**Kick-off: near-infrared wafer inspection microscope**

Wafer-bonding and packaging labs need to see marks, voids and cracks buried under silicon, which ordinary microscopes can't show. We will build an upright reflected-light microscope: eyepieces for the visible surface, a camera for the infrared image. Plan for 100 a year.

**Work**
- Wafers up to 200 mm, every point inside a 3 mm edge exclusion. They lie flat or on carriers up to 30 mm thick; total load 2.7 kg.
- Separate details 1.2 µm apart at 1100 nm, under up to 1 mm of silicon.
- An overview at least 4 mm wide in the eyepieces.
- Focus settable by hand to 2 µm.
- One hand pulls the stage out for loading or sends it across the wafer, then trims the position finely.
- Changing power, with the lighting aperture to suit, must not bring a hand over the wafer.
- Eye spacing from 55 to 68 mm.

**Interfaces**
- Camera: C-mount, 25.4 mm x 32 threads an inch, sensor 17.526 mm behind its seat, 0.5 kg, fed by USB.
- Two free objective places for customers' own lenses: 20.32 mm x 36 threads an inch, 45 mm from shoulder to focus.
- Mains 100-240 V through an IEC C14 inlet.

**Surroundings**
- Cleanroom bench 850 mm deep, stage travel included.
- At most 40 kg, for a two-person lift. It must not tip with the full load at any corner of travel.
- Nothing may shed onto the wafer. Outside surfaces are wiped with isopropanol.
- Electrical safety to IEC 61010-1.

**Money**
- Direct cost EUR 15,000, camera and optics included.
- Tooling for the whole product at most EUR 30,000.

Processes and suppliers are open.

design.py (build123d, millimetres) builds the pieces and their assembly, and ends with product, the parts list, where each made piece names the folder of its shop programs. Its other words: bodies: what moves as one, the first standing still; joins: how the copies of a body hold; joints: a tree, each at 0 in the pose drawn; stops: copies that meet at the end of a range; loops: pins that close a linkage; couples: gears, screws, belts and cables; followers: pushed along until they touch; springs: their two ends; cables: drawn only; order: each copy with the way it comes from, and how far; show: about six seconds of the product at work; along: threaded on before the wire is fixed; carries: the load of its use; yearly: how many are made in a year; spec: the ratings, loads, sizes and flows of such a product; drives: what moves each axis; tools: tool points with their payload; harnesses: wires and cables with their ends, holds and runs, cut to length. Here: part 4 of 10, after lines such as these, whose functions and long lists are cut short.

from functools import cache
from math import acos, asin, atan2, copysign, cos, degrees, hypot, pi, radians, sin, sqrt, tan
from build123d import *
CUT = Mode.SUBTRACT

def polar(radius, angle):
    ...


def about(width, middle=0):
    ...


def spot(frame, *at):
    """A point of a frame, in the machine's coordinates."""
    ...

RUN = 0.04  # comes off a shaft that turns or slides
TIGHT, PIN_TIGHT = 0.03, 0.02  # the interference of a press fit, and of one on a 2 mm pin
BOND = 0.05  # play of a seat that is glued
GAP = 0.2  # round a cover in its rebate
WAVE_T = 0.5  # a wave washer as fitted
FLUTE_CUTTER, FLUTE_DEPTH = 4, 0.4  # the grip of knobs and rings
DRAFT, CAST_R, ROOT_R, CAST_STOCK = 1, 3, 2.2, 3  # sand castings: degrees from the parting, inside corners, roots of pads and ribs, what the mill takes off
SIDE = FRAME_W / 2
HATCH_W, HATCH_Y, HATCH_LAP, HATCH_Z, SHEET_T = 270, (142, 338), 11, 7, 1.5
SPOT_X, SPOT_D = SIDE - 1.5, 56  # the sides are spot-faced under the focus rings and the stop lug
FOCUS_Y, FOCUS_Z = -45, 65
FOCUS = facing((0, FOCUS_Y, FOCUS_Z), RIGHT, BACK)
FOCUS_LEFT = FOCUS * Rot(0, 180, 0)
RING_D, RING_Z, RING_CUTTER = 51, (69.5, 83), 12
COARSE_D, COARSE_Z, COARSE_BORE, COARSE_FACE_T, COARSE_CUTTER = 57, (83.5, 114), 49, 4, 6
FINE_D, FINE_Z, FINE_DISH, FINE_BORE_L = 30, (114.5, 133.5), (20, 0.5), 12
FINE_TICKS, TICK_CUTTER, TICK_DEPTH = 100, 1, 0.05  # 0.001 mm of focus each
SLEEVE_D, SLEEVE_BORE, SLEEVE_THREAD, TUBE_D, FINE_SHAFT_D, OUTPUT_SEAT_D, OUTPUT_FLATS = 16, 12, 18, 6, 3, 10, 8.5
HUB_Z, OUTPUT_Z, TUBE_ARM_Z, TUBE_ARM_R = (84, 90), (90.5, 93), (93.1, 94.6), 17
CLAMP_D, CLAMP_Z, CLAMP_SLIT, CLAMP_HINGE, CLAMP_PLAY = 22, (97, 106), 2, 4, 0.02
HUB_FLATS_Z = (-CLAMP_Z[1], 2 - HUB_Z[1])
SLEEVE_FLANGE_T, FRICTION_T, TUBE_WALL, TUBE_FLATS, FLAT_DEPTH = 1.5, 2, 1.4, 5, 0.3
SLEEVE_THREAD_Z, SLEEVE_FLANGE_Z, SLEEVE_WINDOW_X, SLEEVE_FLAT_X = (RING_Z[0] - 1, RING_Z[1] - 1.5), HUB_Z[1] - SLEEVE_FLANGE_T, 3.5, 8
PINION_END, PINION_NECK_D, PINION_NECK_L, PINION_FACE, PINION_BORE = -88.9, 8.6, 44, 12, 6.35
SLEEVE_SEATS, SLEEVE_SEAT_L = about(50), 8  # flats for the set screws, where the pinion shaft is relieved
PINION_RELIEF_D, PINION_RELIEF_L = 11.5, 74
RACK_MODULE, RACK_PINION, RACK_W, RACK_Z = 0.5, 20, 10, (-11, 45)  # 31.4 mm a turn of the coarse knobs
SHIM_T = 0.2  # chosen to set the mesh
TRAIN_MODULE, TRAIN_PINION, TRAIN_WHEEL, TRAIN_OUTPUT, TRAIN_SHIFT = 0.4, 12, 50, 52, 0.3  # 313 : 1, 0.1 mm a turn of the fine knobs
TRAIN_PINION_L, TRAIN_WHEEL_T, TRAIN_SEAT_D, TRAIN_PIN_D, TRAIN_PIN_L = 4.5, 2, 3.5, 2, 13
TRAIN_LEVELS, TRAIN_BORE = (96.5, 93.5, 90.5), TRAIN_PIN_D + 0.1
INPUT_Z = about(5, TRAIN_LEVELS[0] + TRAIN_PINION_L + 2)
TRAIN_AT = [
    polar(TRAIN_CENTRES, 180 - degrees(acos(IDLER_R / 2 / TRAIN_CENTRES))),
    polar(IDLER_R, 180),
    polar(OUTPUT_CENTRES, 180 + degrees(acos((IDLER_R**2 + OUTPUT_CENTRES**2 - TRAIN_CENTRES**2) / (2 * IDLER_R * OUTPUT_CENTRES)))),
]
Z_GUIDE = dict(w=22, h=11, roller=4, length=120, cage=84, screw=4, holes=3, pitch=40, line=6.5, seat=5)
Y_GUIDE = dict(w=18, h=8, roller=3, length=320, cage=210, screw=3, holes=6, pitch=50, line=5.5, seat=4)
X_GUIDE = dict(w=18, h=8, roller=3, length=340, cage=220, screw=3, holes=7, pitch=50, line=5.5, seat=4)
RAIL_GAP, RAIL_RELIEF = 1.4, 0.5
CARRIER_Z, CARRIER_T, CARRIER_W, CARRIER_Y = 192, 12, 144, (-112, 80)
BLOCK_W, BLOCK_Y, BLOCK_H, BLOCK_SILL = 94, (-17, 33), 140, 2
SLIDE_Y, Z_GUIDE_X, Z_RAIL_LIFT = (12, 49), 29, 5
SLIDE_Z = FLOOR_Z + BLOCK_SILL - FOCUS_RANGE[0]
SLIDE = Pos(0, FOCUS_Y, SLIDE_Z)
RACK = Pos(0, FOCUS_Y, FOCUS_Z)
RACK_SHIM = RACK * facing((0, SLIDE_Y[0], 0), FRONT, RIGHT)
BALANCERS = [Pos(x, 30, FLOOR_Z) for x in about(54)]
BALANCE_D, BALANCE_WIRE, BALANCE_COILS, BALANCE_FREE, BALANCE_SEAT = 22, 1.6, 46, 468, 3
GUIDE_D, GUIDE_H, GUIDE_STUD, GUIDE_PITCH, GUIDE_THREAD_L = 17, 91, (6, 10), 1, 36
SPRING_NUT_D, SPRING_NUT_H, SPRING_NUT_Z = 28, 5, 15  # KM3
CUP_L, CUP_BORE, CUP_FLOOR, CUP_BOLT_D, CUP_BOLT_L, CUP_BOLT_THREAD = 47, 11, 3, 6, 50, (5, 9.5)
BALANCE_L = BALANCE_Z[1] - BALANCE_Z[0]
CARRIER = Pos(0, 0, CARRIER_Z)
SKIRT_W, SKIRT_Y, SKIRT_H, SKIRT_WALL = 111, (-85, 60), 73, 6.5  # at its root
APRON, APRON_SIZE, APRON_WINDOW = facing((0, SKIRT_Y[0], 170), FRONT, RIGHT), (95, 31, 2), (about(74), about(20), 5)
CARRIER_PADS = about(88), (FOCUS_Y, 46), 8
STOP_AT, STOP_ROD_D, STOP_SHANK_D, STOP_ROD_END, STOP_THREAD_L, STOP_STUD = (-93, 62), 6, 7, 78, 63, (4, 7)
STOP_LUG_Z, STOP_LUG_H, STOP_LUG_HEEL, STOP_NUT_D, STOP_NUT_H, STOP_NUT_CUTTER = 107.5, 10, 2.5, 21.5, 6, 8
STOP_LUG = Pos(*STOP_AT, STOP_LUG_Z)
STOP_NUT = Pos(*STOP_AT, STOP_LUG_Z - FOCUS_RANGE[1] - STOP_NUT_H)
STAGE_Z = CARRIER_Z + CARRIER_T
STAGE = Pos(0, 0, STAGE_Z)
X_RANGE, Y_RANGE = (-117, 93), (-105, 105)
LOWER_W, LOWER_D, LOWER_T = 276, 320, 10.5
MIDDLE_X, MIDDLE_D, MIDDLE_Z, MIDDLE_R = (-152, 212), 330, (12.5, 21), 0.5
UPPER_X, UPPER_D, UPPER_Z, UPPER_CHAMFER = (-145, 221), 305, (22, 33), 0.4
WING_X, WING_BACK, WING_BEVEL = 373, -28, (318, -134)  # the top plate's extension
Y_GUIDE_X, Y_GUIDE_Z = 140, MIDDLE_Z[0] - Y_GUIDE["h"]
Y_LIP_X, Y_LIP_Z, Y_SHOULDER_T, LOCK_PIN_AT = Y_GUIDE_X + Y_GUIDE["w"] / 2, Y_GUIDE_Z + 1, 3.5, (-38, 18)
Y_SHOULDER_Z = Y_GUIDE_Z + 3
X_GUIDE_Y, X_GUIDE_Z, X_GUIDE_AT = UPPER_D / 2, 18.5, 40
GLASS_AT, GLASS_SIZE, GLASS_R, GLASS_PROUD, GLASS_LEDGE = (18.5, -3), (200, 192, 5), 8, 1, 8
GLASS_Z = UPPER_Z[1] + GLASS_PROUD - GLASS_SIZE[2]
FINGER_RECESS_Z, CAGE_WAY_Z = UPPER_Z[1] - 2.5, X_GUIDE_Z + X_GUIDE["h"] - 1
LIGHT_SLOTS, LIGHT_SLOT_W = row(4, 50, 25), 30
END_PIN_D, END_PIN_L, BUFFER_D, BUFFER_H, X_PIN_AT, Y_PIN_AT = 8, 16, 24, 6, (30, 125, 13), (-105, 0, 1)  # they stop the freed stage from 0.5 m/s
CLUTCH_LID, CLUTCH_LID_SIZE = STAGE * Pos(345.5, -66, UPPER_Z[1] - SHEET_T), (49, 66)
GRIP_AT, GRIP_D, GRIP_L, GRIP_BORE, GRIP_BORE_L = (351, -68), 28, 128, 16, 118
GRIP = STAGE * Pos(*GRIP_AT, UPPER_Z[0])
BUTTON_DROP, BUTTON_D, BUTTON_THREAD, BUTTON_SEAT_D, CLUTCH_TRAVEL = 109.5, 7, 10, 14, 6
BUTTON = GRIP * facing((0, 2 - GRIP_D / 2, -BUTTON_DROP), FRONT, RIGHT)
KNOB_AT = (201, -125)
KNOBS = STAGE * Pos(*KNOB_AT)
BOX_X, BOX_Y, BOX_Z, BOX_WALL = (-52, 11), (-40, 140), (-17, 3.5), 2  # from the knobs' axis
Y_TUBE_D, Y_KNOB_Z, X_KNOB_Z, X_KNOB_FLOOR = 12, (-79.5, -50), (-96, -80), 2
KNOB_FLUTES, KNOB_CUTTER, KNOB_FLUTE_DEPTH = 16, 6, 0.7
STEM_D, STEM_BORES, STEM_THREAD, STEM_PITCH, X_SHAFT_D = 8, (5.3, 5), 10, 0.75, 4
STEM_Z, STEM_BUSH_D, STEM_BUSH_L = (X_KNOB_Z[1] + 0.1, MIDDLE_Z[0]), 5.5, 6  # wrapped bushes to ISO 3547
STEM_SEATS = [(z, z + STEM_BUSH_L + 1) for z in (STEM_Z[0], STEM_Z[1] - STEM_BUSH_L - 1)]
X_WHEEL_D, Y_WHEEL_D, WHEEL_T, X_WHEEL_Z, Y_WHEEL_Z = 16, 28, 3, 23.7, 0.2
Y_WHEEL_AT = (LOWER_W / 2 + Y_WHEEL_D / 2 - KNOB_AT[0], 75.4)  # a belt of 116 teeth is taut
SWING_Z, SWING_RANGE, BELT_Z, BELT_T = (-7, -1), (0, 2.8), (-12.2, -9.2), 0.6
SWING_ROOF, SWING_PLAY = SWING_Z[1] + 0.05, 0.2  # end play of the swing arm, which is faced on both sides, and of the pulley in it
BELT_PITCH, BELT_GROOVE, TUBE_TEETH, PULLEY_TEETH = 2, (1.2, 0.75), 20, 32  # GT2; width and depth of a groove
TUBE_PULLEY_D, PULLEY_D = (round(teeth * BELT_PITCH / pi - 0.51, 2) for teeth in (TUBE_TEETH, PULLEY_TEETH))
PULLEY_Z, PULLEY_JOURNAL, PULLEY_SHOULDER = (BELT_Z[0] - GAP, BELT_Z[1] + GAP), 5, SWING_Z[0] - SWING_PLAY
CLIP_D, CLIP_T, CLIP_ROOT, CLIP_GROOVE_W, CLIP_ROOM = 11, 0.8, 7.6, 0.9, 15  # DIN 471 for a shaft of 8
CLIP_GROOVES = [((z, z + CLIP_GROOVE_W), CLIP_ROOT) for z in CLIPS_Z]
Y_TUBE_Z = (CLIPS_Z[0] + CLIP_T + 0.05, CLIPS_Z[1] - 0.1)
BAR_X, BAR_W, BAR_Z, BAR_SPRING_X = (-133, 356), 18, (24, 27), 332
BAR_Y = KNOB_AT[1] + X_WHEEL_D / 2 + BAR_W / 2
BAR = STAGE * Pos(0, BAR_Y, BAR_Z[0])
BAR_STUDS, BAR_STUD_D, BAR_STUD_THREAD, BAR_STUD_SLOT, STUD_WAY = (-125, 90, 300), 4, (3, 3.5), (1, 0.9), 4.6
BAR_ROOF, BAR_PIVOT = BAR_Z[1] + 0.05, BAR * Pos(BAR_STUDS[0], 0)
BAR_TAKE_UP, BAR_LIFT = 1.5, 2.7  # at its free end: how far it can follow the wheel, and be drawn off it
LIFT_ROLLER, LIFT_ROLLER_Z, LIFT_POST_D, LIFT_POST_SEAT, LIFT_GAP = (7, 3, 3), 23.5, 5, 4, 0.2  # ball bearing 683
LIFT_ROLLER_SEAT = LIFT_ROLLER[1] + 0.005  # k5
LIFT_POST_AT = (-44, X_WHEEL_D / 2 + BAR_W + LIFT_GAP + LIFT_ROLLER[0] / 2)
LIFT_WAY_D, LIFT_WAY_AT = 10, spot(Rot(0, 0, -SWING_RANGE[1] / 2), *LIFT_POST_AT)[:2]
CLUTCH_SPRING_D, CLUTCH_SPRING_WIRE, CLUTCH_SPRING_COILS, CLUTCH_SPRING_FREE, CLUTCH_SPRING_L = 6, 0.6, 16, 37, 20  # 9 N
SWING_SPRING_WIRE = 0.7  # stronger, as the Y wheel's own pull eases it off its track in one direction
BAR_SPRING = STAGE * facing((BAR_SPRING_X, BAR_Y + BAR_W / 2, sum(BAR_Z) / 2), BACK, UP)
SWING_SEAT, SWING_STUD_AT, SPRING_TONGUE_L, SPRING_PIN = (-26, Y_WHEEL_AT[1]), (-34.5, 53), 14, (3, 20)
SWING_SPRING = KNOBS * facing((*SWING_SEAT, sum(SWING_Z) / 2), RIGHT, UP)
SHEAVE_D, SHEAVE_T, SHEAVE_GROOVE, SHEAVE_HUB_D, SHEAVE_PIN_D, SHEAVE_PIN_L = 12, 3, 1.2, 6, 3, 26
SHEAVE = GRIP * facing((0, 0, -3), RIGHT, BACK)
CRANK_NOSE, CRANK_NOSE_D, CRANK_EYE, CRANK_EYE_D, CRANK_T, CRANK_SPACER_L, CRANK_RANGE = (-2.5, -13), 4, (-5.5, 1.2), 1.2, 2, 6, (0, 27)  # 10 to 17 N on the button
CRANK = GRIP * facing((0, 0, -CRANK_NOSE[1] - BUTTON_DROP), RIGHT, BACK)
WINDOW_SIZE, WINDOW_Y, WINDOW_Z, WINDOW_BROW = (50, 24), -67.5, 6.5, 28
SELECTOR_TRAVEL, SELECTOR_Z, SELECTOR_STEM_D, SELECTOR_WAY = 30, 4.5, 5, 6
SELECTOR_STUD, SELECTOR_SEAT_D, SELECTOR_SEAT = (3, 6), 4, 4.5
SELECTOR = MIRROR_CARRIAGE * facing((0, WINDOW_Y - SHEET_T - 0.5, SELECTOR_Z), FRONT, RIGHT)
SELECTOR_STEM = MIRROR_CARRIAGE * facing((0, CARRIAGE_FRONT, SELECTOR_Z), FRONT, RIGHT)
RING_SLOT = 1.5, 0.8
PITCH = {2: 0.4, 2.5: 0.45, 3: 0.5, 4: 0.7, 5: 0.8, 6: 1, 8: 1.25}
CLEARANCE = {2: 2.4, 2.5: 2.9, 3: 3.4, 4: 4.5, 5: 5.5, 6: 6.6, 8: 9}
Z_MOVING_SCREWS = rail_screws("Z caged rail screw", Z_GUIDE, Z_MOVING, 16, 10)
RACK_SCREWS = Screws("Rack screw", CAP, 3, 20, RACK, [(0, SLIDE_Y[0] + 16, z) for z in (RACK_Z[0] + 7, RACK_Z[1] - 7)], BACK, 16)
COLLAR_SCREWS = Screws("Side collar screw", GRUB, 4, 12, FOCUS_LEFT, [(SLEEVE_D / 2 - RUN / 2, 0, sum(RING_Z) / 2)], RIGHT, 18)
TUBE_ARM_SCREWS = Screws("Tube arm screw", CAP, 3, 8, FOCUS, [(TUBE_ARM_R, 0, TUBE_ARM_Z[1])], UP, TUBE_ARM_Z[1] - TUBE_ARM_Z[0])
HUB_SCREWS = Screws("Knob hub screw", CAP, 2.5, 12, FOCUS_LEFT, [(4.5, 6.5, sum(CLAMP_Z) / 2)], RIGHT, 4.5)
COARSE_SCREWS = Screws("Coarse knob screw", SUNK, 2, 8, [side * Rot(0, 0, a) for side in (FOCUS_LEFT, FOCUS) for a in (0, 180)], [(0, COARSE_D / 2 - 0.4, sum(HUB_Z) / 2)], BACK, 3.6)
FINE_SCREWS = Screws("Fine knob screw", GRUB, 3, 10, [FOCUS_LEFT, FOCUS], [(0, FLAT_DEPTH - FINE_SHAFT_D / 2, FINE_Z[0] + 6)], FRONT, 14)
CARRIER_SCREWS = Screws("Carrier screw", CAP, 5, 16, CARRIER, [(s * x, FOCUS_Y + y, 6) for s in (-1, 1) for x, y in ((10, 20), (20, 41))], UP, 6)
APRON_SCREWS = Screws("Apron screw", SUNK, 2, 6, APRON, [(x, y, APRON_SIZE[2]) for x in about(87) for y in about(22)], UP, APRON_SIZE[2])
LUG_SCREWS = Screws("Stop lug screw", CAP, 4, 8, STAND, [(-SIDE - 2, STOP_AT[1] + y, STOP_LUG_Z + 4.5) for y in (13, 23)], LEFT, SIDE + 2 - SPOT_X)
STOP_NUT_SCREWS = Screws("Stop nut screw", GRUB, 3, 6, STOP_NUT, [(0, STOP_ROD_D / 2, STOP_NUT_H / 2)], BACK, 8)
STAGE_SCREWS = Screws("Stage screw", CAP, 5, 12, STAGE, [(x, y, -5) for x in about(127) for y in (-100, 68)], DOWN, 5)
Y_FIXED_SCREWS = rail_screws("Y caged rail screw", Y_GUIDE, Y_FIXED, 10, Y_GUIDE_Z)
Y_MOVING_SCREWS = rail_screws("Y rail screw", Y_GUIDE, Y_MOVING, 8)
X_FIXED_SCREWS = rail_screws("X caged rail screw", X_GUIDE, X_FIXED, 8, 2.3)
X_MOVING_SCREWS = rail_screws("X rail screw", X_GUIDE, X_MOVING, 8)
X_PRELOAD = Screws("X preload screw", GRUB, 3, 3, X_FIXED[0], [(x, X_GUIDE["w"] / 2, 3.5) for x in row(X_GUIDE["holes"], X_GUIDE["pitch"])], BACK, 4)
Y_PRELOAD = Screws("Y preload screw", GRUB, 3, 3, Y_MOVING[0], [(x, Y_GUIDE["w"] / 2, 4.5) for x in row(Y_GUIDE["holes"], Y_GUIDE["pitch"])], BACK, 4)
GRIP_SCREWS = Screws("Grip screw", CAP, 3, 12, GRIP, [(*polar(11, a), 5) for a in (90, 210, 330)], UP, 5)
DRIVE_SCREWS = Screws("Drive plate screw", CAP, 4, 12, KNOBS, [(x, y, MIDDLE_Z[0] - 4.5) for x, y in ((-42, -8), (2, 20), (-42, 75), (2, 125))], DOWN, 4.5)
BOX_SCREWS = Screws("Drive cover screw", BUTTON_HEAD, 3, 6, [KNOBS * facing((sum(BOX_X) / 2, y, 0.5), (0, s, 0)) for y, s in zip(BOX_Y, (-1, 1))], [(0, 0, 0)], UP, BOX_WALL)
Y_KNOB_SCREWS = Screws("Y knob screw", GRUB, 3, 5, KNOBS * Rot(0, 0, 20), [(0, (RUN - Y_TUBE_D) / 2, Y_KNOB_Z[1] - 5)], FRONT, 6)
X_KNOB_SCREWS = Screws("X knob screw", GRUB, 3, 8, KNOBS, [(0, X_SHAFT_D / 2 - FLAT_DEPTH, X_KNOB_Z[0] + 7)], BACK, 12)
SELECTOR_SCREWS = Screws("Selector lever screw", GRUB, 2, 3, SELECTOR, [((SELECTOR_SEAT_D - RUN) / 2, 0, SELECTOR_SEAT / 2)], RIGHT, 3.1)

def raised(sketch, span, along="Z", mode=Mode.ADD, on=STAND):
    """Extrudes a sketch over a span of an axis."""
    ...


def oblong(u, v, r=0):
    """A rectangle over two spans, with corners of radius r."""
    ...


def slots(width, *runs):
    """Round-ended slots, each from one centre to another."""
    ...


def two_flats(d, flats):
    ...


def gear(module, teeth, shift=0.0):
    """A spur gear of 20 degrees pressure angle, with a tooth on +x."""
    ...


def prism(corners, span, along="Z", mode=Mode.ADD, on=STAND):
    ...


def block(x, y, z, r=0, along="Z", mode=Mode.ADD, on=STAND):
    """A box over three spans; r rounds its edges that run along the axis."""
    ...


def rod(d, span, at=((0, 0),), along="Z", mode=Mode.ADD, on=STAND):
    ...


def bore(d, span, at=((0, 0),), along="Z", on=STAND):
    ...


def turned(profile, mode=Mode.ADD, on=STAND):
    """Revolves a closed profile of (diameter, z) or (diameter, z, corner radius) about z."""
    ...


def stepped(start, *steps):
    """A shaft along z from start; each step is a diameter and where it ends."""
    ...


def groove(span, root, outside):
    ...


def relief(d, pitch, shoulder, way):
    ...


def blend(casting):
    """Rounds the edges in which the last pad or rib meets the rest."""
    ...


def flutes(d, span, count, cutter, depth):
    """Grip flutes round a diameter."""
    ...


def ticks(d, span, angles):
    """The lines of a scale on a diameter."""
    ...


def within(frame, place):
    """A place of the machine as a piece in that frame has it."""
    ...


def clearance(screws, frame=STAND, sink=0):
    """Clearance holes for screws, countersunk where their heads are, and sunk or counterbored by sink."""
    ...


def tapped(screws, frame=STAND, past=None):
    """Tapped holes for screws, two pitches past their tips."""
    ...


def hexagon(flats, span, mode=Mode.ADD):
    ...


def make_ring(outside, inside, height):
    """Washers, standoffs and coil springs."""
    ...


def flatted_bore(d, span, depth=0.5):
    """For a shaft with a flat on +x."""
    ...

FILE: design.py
def make_focus_slide():
    """Carries the rack and the stage carrier"""
    height = (0, CARRIER_Z - SLIDE_Z)
    with BuildPart() as part:
        block(about(2 * Z_GUIDE_X - Z_GUIDE["w"]), SLIDE_Y, height)
        block(about(2 * Z_GUIDE_X - 2), (BLOCK_Y[1], SLIDE_Y[1]), height)
        clearance(Z_MOVING_SCREWS, SLIDE, sink=7)
        clearance(RACK_SCREWS, SLIDE, sink=22)
        tapped(CARRIER_SCREWS, SLIDE)
    return part.part


def make_rack():
    pitch, line, slope = pi * RACK_MODULE, RACK_MODULE * RACK_PINION / 2, tan(radians(20))
    tip, root = line - RACK_MODULE, line + 1.25 * RACK_MODULE
    with BuildPart() as part:
        block(about(RACK_W), (tip, SLIDE_Y[0] - SHIM_T), RACK_Z)
        with BuildSketch(Plane.YZ):
            with Locations(*[(0, k * pitch) for k in range(round(RACK_Z[0] / pitch), round(RACK_Z[1] / pitch) + 1)]):
                Polygon(*[(y, s * (pitch / 4 + (line - y) * slope)) for y, s in ((tip, -1), (root, -1), (root, 1), (tip, 1))], align=None)
        extrude(amount=RACK_W, both=True, mode=CUT)
        tapped(RACK_SCREWS, RACK)
    return part.part


def make_rack_shim():
    with BuildPart() as part:
        block(about(RACK_W), RACK_Z, (0, SHIM_T), 1)
        bore(CLEARANCE[RACK_SCREWS.d], (0, SHIM_T), [spot(within(RACK_SHIM, place))[:2] for place in RACK_SCREWS.places])
    return part.part


def make_focus_sleeve():
    with BuildPart() as part:
        stepped(-SLEEVE_FLANGE_Z, (SLEEVE_D - RUN, SLEEVE_THREAD_Z[0]), (SLEEVE_THREAD, SLEEVE_THREAD_Z[1]), (SLEEVE_THREAD - RUN, SLEEVE_FLANGE_Z), (20.5, HUB_Z[1]))
        bore(SLEEVE_BORE, about(2 * HUB_Z[1]))
        block((SLEEVE_WINDOW_X, SLEEVE_D), about(SLEEVE_D), about(PINION_FACE), mode=CUT)  # window for the rack
        block((SLEEVE_FLAT_X, SLEEVE_D), about(SLEEVE_D), (SLEEVE_THREAD_Z[0], HUB_Z[0] + 0.5), mode=CUT)  # flat for the friction washer
        for z in SLEEVE_SEATS:
            block((-SLEEVE_D, FLAT_DEPTH - SLEEVE_D / 2), about(SLEEVE_D), about(SLEEVE_SEAT_L, z), mode=CUT)
    return part.part


def make_pinion_shaft():
    journal, neck, eased = SLEEVE_BORE - RUN, about(PINION_NECK_L), about(PINION_RELIEF_L)
    with BuildPart() as part:
        stepped(PINION_END, (journal, eased[0]), (PINION_RELIEF_D, neck[0]), (PINION_NECK_D, neck[1]), (PINION_RELIEF_D, eased[1]), (journal, OUTPUT_Z[0]))
        raised(two_flats(OUTPUT_SEAT_D - RUN, OUTPUT_FLATS), OUTPUT_Z)  # the output gear is pushed on without play
        raised(gear(RACK_MODULE, RACK_PINION), about(PINION_FACE))
        bore(PINION_BORE, about(2 * OUTPUT_Z[1]))
    return part.part


def make_coarse_tube():
    """Joins the two coarse knobs through the pinion shaft. Two flats at each end carry the torque"""
    with BuildPart() as part:
        rod(TUBE_D, (HUB_FLATS_Z[1], TUBE_ARM_Z[0]))
        for span in (HUB_FLATS_Z, TUBE_ARM_Z):
            raised(two_flats(TUBE_D, TUBE_FLATS), span)
        bore(TUBE_D - 2 * TUBE_WALL, (-CLAMP_Z[1], TUBE_ARM_Z[1]))
    return part.part


def make_tube_arm():
    with BuildPart() as part:
        raised(slots(10, ((0, 0), (TUBE_ARM_R, 0))), TUBE_ARM_Z)
        raised(two_flats(TUBE_D + 2 * BOND, TUBE_FLATS + 2 * BOND), TUBE_ARM_Z, mode=CUT)
        clearance(TUBE_ARM_SCREWS, FOCUS)
    return part.part


def make_fine_shaft():
    end = FINE_Z[0] + 11
    with BuildPart() as part:
        stepped(-end, (FINE_SHAFT_D - RUN, INPUT_Z[0]), (FINE_SHAFT_D + TIGHT / 2, INPUT_Z[1]), (FINE_SHAFT_D - RUN, end))
        for z in about(2 * end - 8):
            block(about(FINE_SHAFT_D), (-FINE_SHAFT_D, FLAT_DEPTH - FINE_SHAFT_D / 2), about(8, z), mode=CUT)
    return part.part


def make_input_gear():
    with BuildPart() as part:
        raised(gear(TRAIN_MODULE, TRAIN_PINION, TRAIN_SHIFT), INPUT_Z)
        bore(FINE_SHAFT_D, INPUT_Z)
    return part.part


@cache
def make_train_pinion():
    top = TRAIN_PINION_L + TRAIN_WHEEL_T
    with BuildPart() as part:
        raised(gear(TRAIN_MODULE, TRAIN_PINION, TRAIN_SHIFT), (0, TRAIN_PINION_L))
        rod(TRAIN_SEAT_D + TIGHT, (TRAIN_PINION_L, top))
        bore(TRAIN_BORE, (0, top))
    return part.part


@cache
def make_train_wheel():
    with BuildPart() as part:
        raised(gear(TRAIN_MODULE, TRAIN_WHEEL, -TRAIN_SHIFT), (0, TRAIN_WHEEL_T))
        bore(TRAIN_SEAT_D, (0, TRAIN_WHEEL_T))
    return part.part


@cache
def make_gear_pin():
    with BuildPart() as part:
        stepped(-TRAIN_PIN_L, (TRAIN_PIN_D + PIN_TIGHT, 0), (3.5, 1))
    return part.part


def make_output_gear():
    face = (0, OUTPUT_Z[1] - OUTPUT_Z[0])
    with BuildPart() as part:
        raised(gear(TRAIN_MODULE, TRAIN_OUTPUT, -TRAIN_SHIFT), face)
        raised(two_flats(OUTPUT_SEAT_D, OUTPUT_FLATS), face, mode=CUT)
    return part.part


def make_gear_plate():
    """The hub of the right coarse knob, with the posts of the reduction gears."""
    with BuildPart() as part:
        rod(COARSE_BORE - 4 * RUN, HUB_Z)
        rod(8, (HUB_Z[1], TUBE_ARM_Z[0]), [(TUBE_ARM_R, 0)])
        for at, level in zip(TRAIN_AT, TRAIN_LEVELS):
            rod(3.2, (HUB_Z[1], level - 0.05), [at])
        bore(TRAIN_PIN_D, (HUB_Z[0], TRAIN_LEVELS[0]), TRAIN_AT)
        bore(SLEEVE_THREAD, HUB_Z)
        bore(21, (SLEEVE_FLANGE_Z, HUB_Z[1]))
        tapped(TUBE_ARM_SCREWS, FOCUS)
        tapped(COARSE_SCREWS, FOCUS)
    return part.part


def make_knob_hub():
    """The hub of the left coarse knob. It drives the tube by its flats; a jaw on a thin hinge takes up the play and holds it endways"""
    with BuildPart() as part:
        stepped(HUB_Z[0], (COARSE_BORE - 4 * RUN, HUB_Z[1]), (CLAMP_D, CLAMP_Z[1]))
        bore(SLEEVE_D, (HUB_Z[0], HUB_Z[1] - 1))
        raised(two_flats(TUBE_D + CLAMP_PLAY, TUBE_FLATS + CLAMP_PLAY), (HUB_Z[0], CLAMP_Z[1]), mode=CUT)
        block((-CLAMP_SLIT / 2, CLAMP_D), about(CLAMP_D), (CLAMP_Z[0] - CLAMP_SLIT / 2, CLAMP_Z[0]), mode=CUT)
        raised(slots(CLAMP_SLIT, ((0, CLAMP_HINGE + (CLAMP_SLIT - CLAMP_D) / 2), (0, CLAMP_D))), CLAMP_Z, mode=CUT)
        clearance(HUB_SCREWS, FOCUS_LEFT, sink=7)
        tapped(HUB_SCREWS, FOCUS_LEFT, past=4)
        tapped(COARSE_SCREWS, FOCUS_LEFT)
    return part.part


def make_tension_ring():
    low, high = RING_Z
    with BuildPart() as part:
        turned([(SLEEVE_THREAD, low), (RING_D, low, 1), (RING_D, high - 3, 1), (RING_D - 6, high - 3), (RING_D - 6, high), (SLEEVE_THREAD, high)])
        bore(33, (HUB_Z[0] - FRICTION_T - WAVE_T, high))
        flutes(RING_D, (low + 2, high), 6, RING_CUTTER, 1.8)
        bore(3, (-RING_D / 2, 8 - RING_D / 2), [(0, low + 5)], "X")  # for a tommy bar
    return part.part


def make_side_collar():
    low, high = RING_Z
    with BuildPart() as part:
        turned([(SLEEVE_D, low), (RING_D, low, 1), (RING_D, high, 1), (SLEEVE_D, high)])
        flutes(RING_D, (low + 4, high), 36, FLUTE_CUTTER, FLUTE_DEPTH)
        tapped(COLLAR_SCREWS, FOCUS_LEFT)
    return part.part


def make_friction_washer():
    """Keyed to the sleeve, so that the knobs don't drag the tension ring round"""
    with BuildPart() as part:
        rod(32, (0, FRICTION_T))
        flatted_bore(SLEEVE_THREAD + 0.3, (0, FRICTION_T), SLEEVE_THREAD / 2 - SLEEVE_FLAT_X)
    return part.part


@cache
def make_coarse_knob():
    low, high = COARSE_Z
    floor = high - COARSE_FACE_T
    with BuildPart() as part:
        turned([(COARSE_BORE, low), (COARSE_D, low, 1), (COARSE_D, low + 7), (COARSE_D - 2, high - 6, 2), (FINE_D + 5, high), (FINE_SHAFT_D, high), (FINE_SHAFT_D, floor), (FINE_D, floor), (COARSE_BORE, floor - 5)])
        flutes(COARSE_D, (low + 7, high), 20, COARSE_CUTTER, 1.6)
        clearance(COARSE_SCREWS, FOCUS, sink=1)
    return part.part


@cache
def make_fine_knob():
    low, high = FINE_Z
    with BuildPart() as part:
        turned([(0, low), (FINE_D, low), (FINE_D, low + 3), (FINE_D - 3, high, 1.5), (0, high)])
        bore(FINE_DISH[0], (high - FINE_DISH[1], high))
        flutes(FINE_D - 3, (low + 4, high), 20, FLUTE_CUTTER, FLUTE_DEPTH)
        for count, length in ((FINE_TICKS // 10, 2.8), (FINE_TICKS, 1.8)):
            ticks(FINE_D, (low, low + length), [k * 360 / count for k in range(count)])
        bore(FINE_SHAFT_D, (low, low + FINE_BORE_L))
        tapped(FINE_SCREWS, FOCUS)
    return part.part


@cache
def carrier_casting():
    """It parts at its top, and has stock there, on its front, and on the pads for the slide and the springs."""
    top, ceiling, slope = CARRIER_T + CAST_STOCK, 2, tan(radians(DRAFT))
    wall = SKIRT_WALL - SKIRT_H * slope
    with BuildPart() as room:
        extrude(Plane.XY.offset(-SKIRT_H) * oblong(about(SKIRT_W - 2 * wall), (SKIRT_Y[0] + wall, SKIRT_Y[1] - wall), 5), SKIRT_H + ceiling, taper=DRAFT)
        fillet(room.edges().group_by(Axis.Z)[-1], CAST_R)
        for pad in (oblong(about(64), (FOCUS_Y + SLIDE_Y[0] - 4, FOCUS_Y + SLIDE_Y[1] + 4), 5), oblong(about(84), about(30, BALANCERS[0].position.Y), 12)):
            extrude(Plane.XY.offset(ceiling + 1) * pad, -ceiling - 1 - CAST_STOCK, taper=5 * DRAFT, mode=CUT)
            blend(room)
    with BuildPart() as part:
        extrude(Plane.XY.offset(top) * oblong(about(CARRIER_W), CARRIER_Y, 5), -top, taper=DRAFT)
        extrude(oblong(about(SKIRT_W), (SKIRT_Y[0] - CAST_STOCK - 0.5, SKIRT_Y[1]), 7), -SKIRT_H, taper=DRAFT)  # draft
        fillet(part.faces().filter_by(Axis.Z).sort_by(Axis.Z)[1].inner_wires()[0].edges(), CAST_R)
        add(room.part, mode=CUT)
    return part.part


def make_stage_carrier():
    apron = within(CARRIER, APRON)
    with BuildPart() as part:
        add(carrier_casting())
        block(about(CARRIER_W), CARRIER_Y, (CARRIER_T, CARRIER_T + CAST_STOCK), mode=CUT)
        raised(oblong(*CARRIER_PADS), (-CAST_STOCK, 0), mode=CUT)
        block(about(CARRIER_W), (-SKIRT_H, APRON_SIZE[1] / 2 + 2), (0, 10), mode=CUT, on=apron)
        raised(oblong(*APRON_WINDOW), (-SKIRT_WALL - 1, 0), mode=CUT, on=apron)  # for greasing the guide
        bore(BALANCE_D + 1, (0, BALANCE_SEAT), [spot(place)[:2] for place in BALANCERS])
        clearance(CARRIER_SCREWS, CARRIER, sink=7)
        clearance(STAGE_SCREWS, CARRIER, sink=8)
        tapped(APRON_SCREWS, CARRIER, past=3)
    return part.part


def make_carrier_apron():
    w, h, t = APRON_SIZE
    with BuildPart() as part:
        block(about(w), about(h), (0, t), 2)
        clearance(APRON_SCREWS, APRON)
    return part.part


def make_balance_spring():
    return make_ring(BALANCE_D, BALANCE_D - 2 * BALANCE_WIRE, BALANCE_L)


@cache
def make_spring_guide():
    """Nut, spring and cup are caged on it in a tube on the bench, and go into the base as one"""
    (d, length), (bolt, depth) = GUIDE_STUD, CUP_BOLT_THREAD
    with BuildPart() as part:
        turned([(0, -length), (d, -length), (d, 0), (GUIDE_D, 0), (GUIDE_D, GUIDE_H - 3), (GUIDE_D - 3, GUIDE_H), (0, GUIDE_H)])
        relief(d, PITCH[d], 0, -1)
        relief(GUIDE_D, GUIDE_PITCH, GUIDE_THREAD_L, -1)
        bore(bolt, (GUIDE_H - depth - 1.5, GUIDE_H))
    return part.part


@cache
def make_spring_nut():
    with BuildPart() as part:
        turned([(GUIDE_D, 0), (SPRING_NUT_D, 0), (SPRING_NUT_D, SPRING_NUT_H - 1), (24, SPRING_NUT_H), (GUIDE_D, SPRING_NUT_H)])
        for angle in range(0, 360, 90):
            block((12, SPRING_NUT_D), about(4), (0, SPRING_NUT_H), mode=CUT, on=Rot(0, 0, angle))
    return part.part


@cache
def make_spring_cup():
    """Guides the upper end of a spring. Its floor meets the bolt's head 5 above the top of the focus"""
    with BuildPart() as part:
        turned([(0, -CUP_L), (GUIDE_D - 3, -CUP_L), (GUIDE_D, 3 - CUP_L), (GUIDE_D, 0), (0, 0)])
        rod(BALANCE_D + 1 - RUN, (0, BALANCE_SEAT))
        bore(CUP_BORE, (CUP_FLOOR - CUP_L, BALANCE_SEAT))
        bore(CUP_BOLT_D + 1, (-CUP_L, 0))
    return part.part


@cache
def make_cup_bolt():
    """Shoulder screw, ISO 7379."""
    (d, length), top = CUP_BOLT_THREAD, CUP_BOLT_L + 4.5
    with BuildPart() as part:
        stepped(-length, (d, 0), (CUP_BOLT_D, CUP_BOLT_L), (10, top))
        hexagon(3, (top - 2.5, top), CUT)
    return part.part


def make_stop_rod():
    """Its nut sets the upper limit of the focus."""
    (d, length), end = STOP_STUD, STOP_ROD_END - STAGE_Z
    with BuildPart() as part:
        stepped(end, (STOP_ROD_D, end + STOP_THREAD_L), (STOP_SHANK_D, 0), (d, length))
        relief(STOP_ROD_D, PITCH[STOP_ROD_D], end + STOP_THREAD_L, -1)
        relief(d, PITCH[d], 0, 1)
        chamfer(part.edges().sort_by(Axis.Z)[0], 0.6)
    return part.part


def make_stop_nut():
    with BuildPart() as part:
        turned([(STOP_ROD_D, 0), (STOP_NUT_D, 0, 1), (STOP_NUT_D, STOP_NUT_H, 1), (STOP_ROD_D, STOP_NUT_H)])
        flutes(STOP_NUT_D, (0, STOP_NUT_H), 8, STOP_NUT_CUTTER, 1)
        tapped(STOP_NUT_SCREWS, STOP_NUT, past=0.5)
    return part.part


def make_stop_lug():
    wall, seat = -SIDE - STOP_AT[0], -SPOT_X - STOP_AT[0]
    with BuildPart() as part:
        prism([(-8, -7, 2), (seat, -7), (seat, 29), (wall - 7, 29, 1), (wall - 7, 7, 2), (-8, 7, 2)], (-STOP_LUG_HEEL, STOP_LUG_H))
        block((-8, wall - 7), about(20), (-STOP_LUG_HEEL, 0), mode=CUT)
        bore(STOP_SHANK_D + 2.5, (0, STOP_LUG_H))
        clearance(LUG_SCREWS, STOP_LUG, sink=5.5)
    return part.part


# ---------------------------------------------------------------- stage


def make_stage_base():
    with BuildPart() as part:
        block(about(LOWER_W), about(LOWER_D), (0, Y_GUIDE_Z))
        block(about(2 * Y_GUIDE_X - Y_GUIDE["w"]), about(LOWER_D), (0, LOWER_T))
        bore(40, (0, LOWER_T))
        bore(END_PIN_D - TIGHT, (0, LOWER_T), [Y_PIN_AT[:2]])
        bore(4, (-LOWER_D / 2, 8 - LOWER_D / 2), [(x, 5.5) for x in about(119)], "Y")  # for the transport lock
        clearance(Y_FIXED_SCREWS, STAGE)
        tapped(STAGE_SCREWS, STAGE, past=4)
        bore(STOP_STUD[0], (0, LOWER_T), [STOP_AT])
    return part.part


def make_y_slide():
    low, high = MIDDLE_Z
    left, right = MIDDLE_X
    lip, rail_top = X_GUIDE_Y + X_GUIDE["w"] / 2, X_GUIDE_Z + X_GUIDE["h"]
    trough, relief = X_GUIDE_Y - X_GUIDE["w"] / 2 - 1, X_GUIDE_Z - RAIL_RELIEF
    half = [(MIDDLE_D / 2, low), (MIDDLE_D / 2, rail_top), (lip, rail_top), (lip, X_GUIDE_Z), (X_GUIDE_Y, X_GUIDE_Z), (X_GUIDE_Y, relief), (trough, relief), (trough, high)]
    with BuildPart() as part:
        prism(half + [(-y, z) for y, z in reversed(half)], MIDDLE_X, "X")
        block((left, -Y_LIP_X), about(MIDDLE_D), (Y_LIP_Z, low))
        block((Y_LIP_X, Y_LIP_X + Y_SHOULDER_T), about(MIDDLE_D), (Y_SHOULDER_Z, low))  # lines up the right rail and takes the preload
        bore(2, (-MIDDLE_D / 2, 2.5 - MIDDLE_D / 2), [LOCK_PIN_AT], "Y")  # for the transport lock's pin
        block(about(2 * Y_GUIDE_X), about(MIDDLE_D), (low, low + RAIL_RELIEF), mode=CUT)
        block((left, left + 15), about(MIDDLE_D), (high, rail_top), mode=CUT)
        block(MIDDLE_X, about(MIDDLE_D), (Y_LIP_Z, rail_top), MIDDLE_R, mode=Mode.INTERSECT)  # breaks the four corners
        raised(slots(LIGHT_SLOT_W, *[((x, -60), (x, 60)) for x in LIGHT_SLOTS if x]), (high - 3, high), mode=CUT)
        raised(slots(LIGHT_SLOT_W, [(0, y) for y in Y_RANGE]), MIDDLE_Z, mode=CUT)
        # Groove for the end buffer, ways for the X wheel and the lift roller
        raised(slots(BUFFER_D + 1, [(Y_PIN_AT[0], y) for y in (Y_RANGE[0] + 0.5, Y_RANGE[1] - 0.5)]), (low, Y_PIN_AT[2] + END_PIN_L + 0.5), mode=CUT)
        bore(X_WHEEL_D + 1, MIDDLE_Z, [KNOB_AT])
        bore(LIFT_WAY_D, MIDDLE_Z, [LIFT_WAY_AT], on=Pos(*KNOB_AT))
        bore(END_PIN_D - TIGHT, MIDDLE_Z, [X_PIN_AT[:2]])
        clearance(X_FIXED_SCREWS, STAGE, sink=4)
        tapped(Y_MOVING_SCREWS, STAGE)
        tapped(DRIVE_SCREWS, STAGE, past=3)
        tapped(X_PRELOAD, STAGE, past=0)
        tapped(Y_PRELOAD, STAGE, past=0)
    return part.part


def make_x_slide():
    low, high = UPPER_Z
    (left, right), (front, back) = UPPER_X, about(UPPER_D)
    (gx, gy), (gw, gd, _) = GLASS_AT, GLASS_SIZE
    lid = within(STAGE, CLUTCH_LID)
    with BuildPart() as part:
        prism([(left, front, 2), (WING_BEVEL[0], front, 40), (WING_X, WING_BEVEL[1], 10), (WING_X, WING_BACK, 14), (right, WING_BACK, 14), (right, back, 8), (left, back, 8)], UPPER_Z)
        chamfer(part.edges().group_by(Axis.Z)[-1], UPPER_CHAMFER)
        for y, end in ((front, MIDDLE_X[1] + 2), (back, right + 10)):
            block((left - 10, end), about(X_GUIDE["w"], y), (low, X_GUIDE_Z + X_GUIDE["h"]), 2, mode=CUT)
        block((left, WING_X), about(6, front), (low, CAGE_WAY_Z), mode=CUT)  # passes the roller cage
        block(about(gw + 2 * GAP, gx), about(gd + 2 * GAP, gy), (GLASS_Z, high), GLASS_R + GAP, mode=CUT)
        block(about(gw - 2 * GLASS_LEDGE, gx), about(gd - 2 * GLASS_LEDGE, gy), UPPER_Z, GLASS_R, mode=CUT)
        block(about(62, gx), (gy - gd / 2 - 27, gy - gd / 2 + 14), (FINGER_RECESS_Z, high), 14, mode=CUT)
        bore(3, (front, front + 8), [(x, high - 3.3) for x in about(118, 8)], "Y")  # for the transport lock
        block(about(CLUTCH_LID_SIZE[0] + 4 * GAP), about(CLUTCH_LID_SIZE[1] + 4 * GAP), (0, SHEET_T), 9, mode=CUT, on=lid)
        # Groove for the end buffer; rooms for the clutch bar, the X wheel, the lift roller, the spring and the cable
        raised(slots(BUFFER_D + 1, [(X_PIN_AT[0] - x, X_PIN_AT[1]) for x in (X_RANGE[0] + 0.5, X_RANGE[1] - 0.5)]), (low, X_PIN_AT[2] + END_PIN_L + 0.5), mode=CUT)
        track, heel = about(BAR_W, BAR_Y)
        first, last = (KNOB_AT[0] - x for x in X_RANGE[::-1])
        block((BAR_X[0] - 2, BAR_X[1] + 2), (track - BAR_TAKE_UP - 1, heel + BAR_LIFT + 1.3), (low, BAR_ROOF), 3, mode=CUT)
        block((first - 11, last + 11), (track - X_WHEEL_D - 2, BAR_Y), (low, BAR_ROOF), 3, mode=CUT)
        block((first + LIFT_POST_AT[0] - 7, last + LIFT_POST_AT[0] + 8), (BAR_Y, heel + LIFT_ROLLER[0] + 3), (low, BAR_ROOF), 3, mode=CUT)
        block((-6, CLUTCH_SPRING_D / 2 + 0.2), about(CLUTCH_SPRING_D + 4), (-1, CLUTCH_SPRING_L), 1.5, "X", CUT, within(STAGE, BAR_SPRING))
        raised(slots(4, ((GRIP_AT[0], heel), GRIP_AT)), (low, low + 4.2), mode=CUT)
        bore(GRIP_D + 2, (low + GRIP_SCREWS.grip, high), [GRIP_AT])
        bore(GRIP_BORE, UPPER_Z, [GRIP_AT])
        bore(BAR_STUD_THREAD[0], (BAR_ROOF, BAR_ROOF + BAR_STUD_THREAD[1] + 0.8), [(x, BAR_Y) for x in BAR_STUDS])
        clearance(GRIP_SCREWS, STAGE)
        tapped(X_MOVING_SCREWS, STAGE)
    return part.part


def make_stage_glass():
    with BuildPart() as part:
        block(about(GLASS_SIZE[0]), about(GLASS_SIZE[1]), (0, GLASS_SIZE[2]), GLASS_R)
    return part.part

def make_clutch_lid():
    with BuildPart() as part:
        block(about(CLUTCH_LID_SIZE[0]), about(CLUTCH_LID_SIZE[1]), (0, SHEET_T), 8.6)
    return part.part


def make_grip():
    button = within(GRIP, BUTTON)
    with BuildPart() as part:
        turned([(0, -GRIP_L), (GRIP_D, -GRIP_L, 1.5), (GRIP_D, 0), (0, 0)])
        bore(GRIP_BORE, (-GRIP_BORE_L, 0))
        bore(BUTTON_SEAT_D, (0, 3), on=button)
        bore(BUTTON_THREAD, (-8, 0), on=button)
        for pin in (SHEAVE, CRANK):
            bore(SHEAVE_PIN_D - TIGHT, about(GRIP_D), on=within(GRIP, pin))
        tapped(GRIP_SCREWS, GRIP)
    return part.part


def make_clutch_latch():
    with BuildPart() as part:
        stepped(-7, (BUTTON_THREAD, 0), (12, 2))
        bore(BUTTON_D, (-7, 2))
    return part.part


def make_clutch_button():
    end, head = spot(within(BUTTON, CRANK), CRANK_NOSE[0] - CRANK_NOSE_D / 2, 0)[2], 2 + CLUTCH_TRAVEL
    with BuildPart() as part:
        turned([(0, end), (BUTTON_D - RUN, end), (BUTTON_D - RUN, head), (BUTTON_D + 1, head), (BUTTON_D + 1, head + 2, 1), (0, head + 2)])
    return part.part


def make_clutch_crank():
    """The button pushes its long arm, and its short one draws the cable"""
    thick, knee = about(CRANK_T), (1, -8)
    with BuildPart() as part:
        raised(slots(CRANK_NOSE_D, ((0, 0), knee), (knee, CRANK_NOSE), ((0, 0), CRANK_EYE)), thick)
        rod(7, thick)
        bore(SHEAVE_PIN_D + 0.1, thick)
        bore(CRANK_EYE_D, thick, [CRANK_EYE])
    return part.part


def make_crank_spacer():
    return make_ring(SHEAVE_HUB_D, SHEAVE_PIN_D + GAP, CRANK_SPACER_L)


def make_cable_sheave():
    hub, rim, groove = about(GRIP_BORE - 2), about(SHEAVE_T), about(SHEAVE_GROOVE)
    with BuildPart() as part:
        stepped(hub[0], (SHEAVE_HUB_D, rim[0]), (SHEAVE_D + 1.6, groove[0]), (SHEAVE_D, groove[1]), (SHEAVE_D + 1.6, rim[1]), (SHEAVE_HUB_D, hub[1]))
        bore(SHEAVE_PIN_D + 0.1, hub)
    return part.part


def make_clutch_bar():
    """The X wheel's track. The cable swings it off the wheel, and its back then lifts the Y wheel off too"""
    half, thick = BAR_W / 2, (0, BAR_Z[1] - BAR_Z[0])
    with BuildPart() as part:
        block(BAR_X, about(BAR_W), thick, 1)
        block(about(thick[1]), about(3), (-1, SPRING_TONGUE_L), on=within(BAR, BAR_SPRING))
        bore(BAR_STUD_D, thick, [(BAR_STUDS[0], 0)])
        raised(slots(STUD_WAY, *[((x, BAR_TAKE_UP), (x, -BAR_LIFT)) for x in BAR_STUDS[1:]]), thick, mode=CUT)
        bore(3, thick, [(GRIP_AT[0], half - 5)])  # for the cable's nipple
    return part.part


@cache
def make_stud(floor, roof):
    """Screwed into the roof over the clutch bar or the swing arm; its head is the floor that carries them"""
    under = floor - roof
    with BuildPart() as part:
        stepped(under - 1.8, (8, under), (BAR_STUD_D - RUN, 0), BAR_STUD_THREAD)
        relief(BAR_STUD_THREAD[0], PITCH[BAR_STUD_THREAD[0]], 0, 1)
        block(about(8), about(BAR_STUD_SLOT[0]), about(2 * BAR_STUD_SLOT[1], under - 1.8), mode=CUT)
    return part.part


def make_clutch_spring():
    return make_ring(CLUTCH_SPRING_D, CLUTCH_SPRING_D - 2 * CLUTCH_SPRING_WIRE, CLUTCH_SPRING_L)


def make_swing_spring():
    return make_ring(CLUTCH_SPRING_D, CLUTCH_SPRING_D - 2 * SWING_SPRING_WIRE, CLUTCH_SPRING_L)


def make_drive_plate():
    plate, seat = (BOX_Z[1], MIDDLE_Z[0]), SWING_SEAT[0] + CLUTCH_SPRING_L
    with BuildPart() as part:
        block(BOX_X, BOX_Y, plate, 1)
        block((BOX_X[0], BOX_X[0] + Y_SHOULDER_T + 1), BOX_Y, (Y_SHOULDER_Z - 0.5, plate[1]), mode=CUT)  # clears the Y slide's shoulder
        # Lugs for the cover and for the swing arm's spring
        for y in (BOX_Y[0] + BOX_WALL + 3, BOX_Y[1] - BOX_WALL - 3):
            block(about(14, sum(BOX_X) / 2), about(6, y), (-3.5, plate[0]))
        block((seat - 2, seat + 5), about(12, SWING_SEAT[1]), (BELT_Z[1] + 0.5, plate[0]))
        bore(CLUTCH_SPRING_D + 0.5, (0, CLUTCH_SPRING_L), on=within(KNOBS, SWING_SPRING))
        bore(STEM_THREAD, plate)
        bore(LIFT_WAY_D, plate, [LIFT_WAY_AT])
        rod(10, (SWING_ROOF, plate[0]), [SWING_STUD_AT])
        bore(BAR_STUD_THREAD[0], (SWING_ROOF, SWING_ROOF + BAR_STUD_THREAD[1] + 1.5), [SWING_STUD_AT])
        clearance(DRIVE_SCREWS, KNOBS, sink=4.5)
        tapped(BOX_SCREWS, KNOBS, past=2)
    return part.part


def make_drive_cover():
    low, high = BOX_Z
    bulge, rim, way = PULLEY_D + 9, SWING_Z[1] - 1, ([v + 1 for v in Y_WHEEL_AT], [v / 2 for v in Y_WHEEL_AT])
    with BuildPart() as part:
        block(BOX_X, BOX_Y, BOX_Z, 1)
        raised(slots(bulge, way), (low + 1, rim))
        block((BOX_X[0] + BOX_WALL, BOX_X[1] - BOX_WALL), (BOX_Y[0] + BOX_WALL, BOX_Y[1] - BOX_WALL), (low + BOX_WALL, high), 1, mode=CUT)
        raised(slots(bulge - 3, way), (low + 3, high), mode=CUT)
        bore(Y_WHEEL_D + 10, (rim, high), [Y_WHEEL_AT])
        bore(Y_TUBE_D + 1, BOX_Z)
        clearance(BOX_SCREWS, KNOBS)
    return part.part


def make_knob_stem():
    """The X shaft runs in its two bushes, the Y tube and the swing arm on it"""
    low, high = STEM_Z
    with BuildPart() as part:
        stepped(low, (STEM_D - RUN, SWING_ROOF), (14, BOX_Z[1]), (STEM_THREAD, high))
        relief(STEM_THREAD, STEM_PITCH, BOX_Z[1], 1)
        for span, root in CLIP_GROOVES:
            groove(span, root, STEM_D)
        bore(STEM_BORES[0], (low, sum(STEM_Z) / 2))
        bore(STEM_BORES[1], STEM_Z)
        for seat in STEM_SEATS:
            bore(STEM_BUSH_D, seat)
    return part.part


def make_x_shaft():
    end = X_KNOB_Z[0] + 3
    with BuildPart() as part:
        stepped(end, (X_SHAFT_D - RUN, X_WHEEL_Z), (X_SHAFT_D + TIGHT, X_WHEEL_Z + WHEEL_T))
        block(about(X_SHAFT_D), (X_SHAFT_D / 2 - FLAT_DEPTH, X_SHAFT_D), (end, end + 8), mode=CUT)
    return part.part


def make_x_spacer():
    """The X wheel rests on it"""
    return make_ring(8, X_SHAFT_D + 0.1, X_WHEEL_Z - MIDDLE_Z[0])


def make_circlip():
    thick = (0, CLIP_T)
    with BuildPart() as part:
        rod(CLIP_D, thick)
        bore(CLIP_ROOT, thick)
        block((0, CLIP_D), about(1.5), thick, mode=CUT)
    return part.part


def belt_grooves(d, teeth):
    """Each groove of a toothed pulley, from outside to the centre of its round floor."""
    width, depth = BELT_GROOVE
    return [[polar(d / 2 + out, k * 360 / teeth) for out in (width, width / 2 - depth)] for k in range(teeth)]


def make_y_tube():
    """Its flange guides the belt from below, and that of the Y pulley from above."""
    low, high = Y_TUBE_Z
    with BuildPart() as part:
        stepped(low, (Y_TUBE_D - RUN, Y_KNOB_Z[1]), (Y_TUBE_D, PULLEY_Z[0] - 1), (TUBE_PULLEY_D + 2, PULLEY_Z[0]), (TUBE_PULLEY_D, high))
        raised(slots(BELT_GROOVE[0], *belt_grooves(TUBE_PULLEY_D, TUBE_TEETH)), (PULLEY_Z[0], high), mode=CUT)
        bore(STEM_D, Y_TUBE_Z)
    return part.part


def make_y_knob():
    low, high = Y_KNOB_Z
    with BuildPart() as part:
        turned([(Y_TUBE_D, low), (21, low), (30, low + 4), (30, high - 10), (28, high - 9), (23, high - 9), (23, high, 1), (Y_TUBE_D, high)])
        flutes(30, (low, high - 9), KNOB_FLUTES, KNOB_CUTTER, KNOB_FLUTE_DEPTH)
        bore(CLIP_ROOM, (low, Y_TUBE_Z[0] + 0.5))
        tapped(Y_KNOB_SCREWS, KNOBS)
    return part.part


def make_x_knob():
    low, high = X_KNOB_Z
    with BuildPart() as part:
        turned([(0, low), (24, low), (26, low + 1), (26, high - 2.5), (20, high), (0, high)])
        flutes(26, X_KNOB_Z, KNOB_FLUTES, KNOB_CUTTER, KNOB_FLUTE_DEPTH)
        bore(X_SHAFT_D, (low + X_KNOB_FLOOR, high))
        tapped(X_KNOB_SCREWS, KNOBS)
    return part.part


def make_swing_arm():
    """Holds the Y wheel against the edge of the stage base. Its far end slides on the head of a stud"""
    (wx, wy), (px, py), (sx, sy) = Y_WHEEL_AT, LIFT_POST_AT, SWING_SEAT
    with BuildPart() as part:
        prism([(7.5, -12, 6), (7.5, 6, 4), (sx, sy - 14, 6), (sx, sy + 7, 2), (wx - 7, wy + 7, 6), (wx - 7, wy - 4, 3), (px - 5, wy - 13, 3), (px - 5, py - 4, 4)], SWING_Z)
        raised(slots(STUD_WAY, [spot(Rot(0, 0, a), *SWING_STUD_AT) for a in (-1, SWING_RANGE[1])]), SWING_Z, mode=CUT)
        bore(STEM_D, SWING_Z)
        bore(PULLEY_JOURNAL, SWING_Z, [Y_WHEEL_AT])
        bore(LIFT_POST_SEAT, SWING_Z, [LIFT_POST_AT])
        bore(SPRING_PIN[0] - TIGHT, (SPRING_TONGUE_L - SPRING_PIN[1] - 1, 0), on=within(KNOBS, SWING_SPRING))
    return part.part


def make_lift_post():
    """Carries the ball bearing that rolls along the back of the clutch bar"""
    _, seat, width = LIFT_ROLLER
    with BuildPart() as part:
        stepped(SWING_Z[0] + 0.5, (LIFT_POST_SEAT + TIGHT, SWING_Z[1]), (LIFT_POST_D, LIFT_ROLLER_Z - 1), (seat + 1, LIFT_ROLLER_Z), (LIFT_ROLLER_SEAT, LIFT_ROLLER_Z + width))
    return part.part


def make_y_spacer():
    """The Y wheel rests on it"""
    return make_ring(10, PULLEY_JOURNAL + 0.1, Y_WHEEL_Z - SWING_Z[1])


def make_y_pulley():
    low, high = PULLEY_Z
    with BuildPart() as part:
        stepped(low, (PULLEY_D, high), (PULLEY_D + 2, high + 1), (10, PULLEY_SHOULDER), (PULLEY_JOURNAL - RUN, Y_WHEEL_Z), (X_SHAFT_D + TIGHT, Y_WHEEL_Z + WHEEL_T))
        raised(slots(BELT_GROOVE[0], *belt_grooves(PULLEY_D, PULLEY_TEETH)), PULLEY_Z, mode=CUT)
    return part.part


# ---------------------------------------------------------------- illuminator


def make_selector_panel():
    with BuildPart() as part:
        block(about(WINDOW_SIZE[0] - 2 * GAP), about(WINDOW_SIZE[1] - 2 * GAP), (0, SHEET_T), 2)
        raised(slots(SELECTOR_WAY, [(x, SELECTOR_Z - WINDOW_Z) for x in about(SELECTOR_TRAVEL + 1)]), (0, SHEET_T), mode=CUT)
    return part.part


def make_selector_lever():
    with BuildPart() as part:
        block(about(10), about(9), (0, 6), 1.5)
        chamfer(part.edges().group_by(Axis.Z)[-1], 0.6)
        bore(SELECTOR_SEAT_D, (0, SELECTOR_SEAT))
        tapped(SELECTOR_SCREWS, SELECTOR)
    return part.part


def make_selector_stem():
    """It unscrews from the front, so that the mirror unit lifts out"""
    (d, length), shoulder = SELECTOR_STUD, within(SELECTOR_STEM, SELECTOR).position.Z
    end = shoulder + SELECTOR_SEAT - GAP
    with BuildPart() as part:
        stepped(-length, (d, 0), (SELECTOR_STEM_D, shoulder), (SELECTOR_SEAT_D - RUN, end))
        relief(d, PITCH[d], 0, -1)
        block(about(1), about(SELECTOR_STEM_D), (end - RING_SLOT[1], end), mode=CUT)
    return part.part
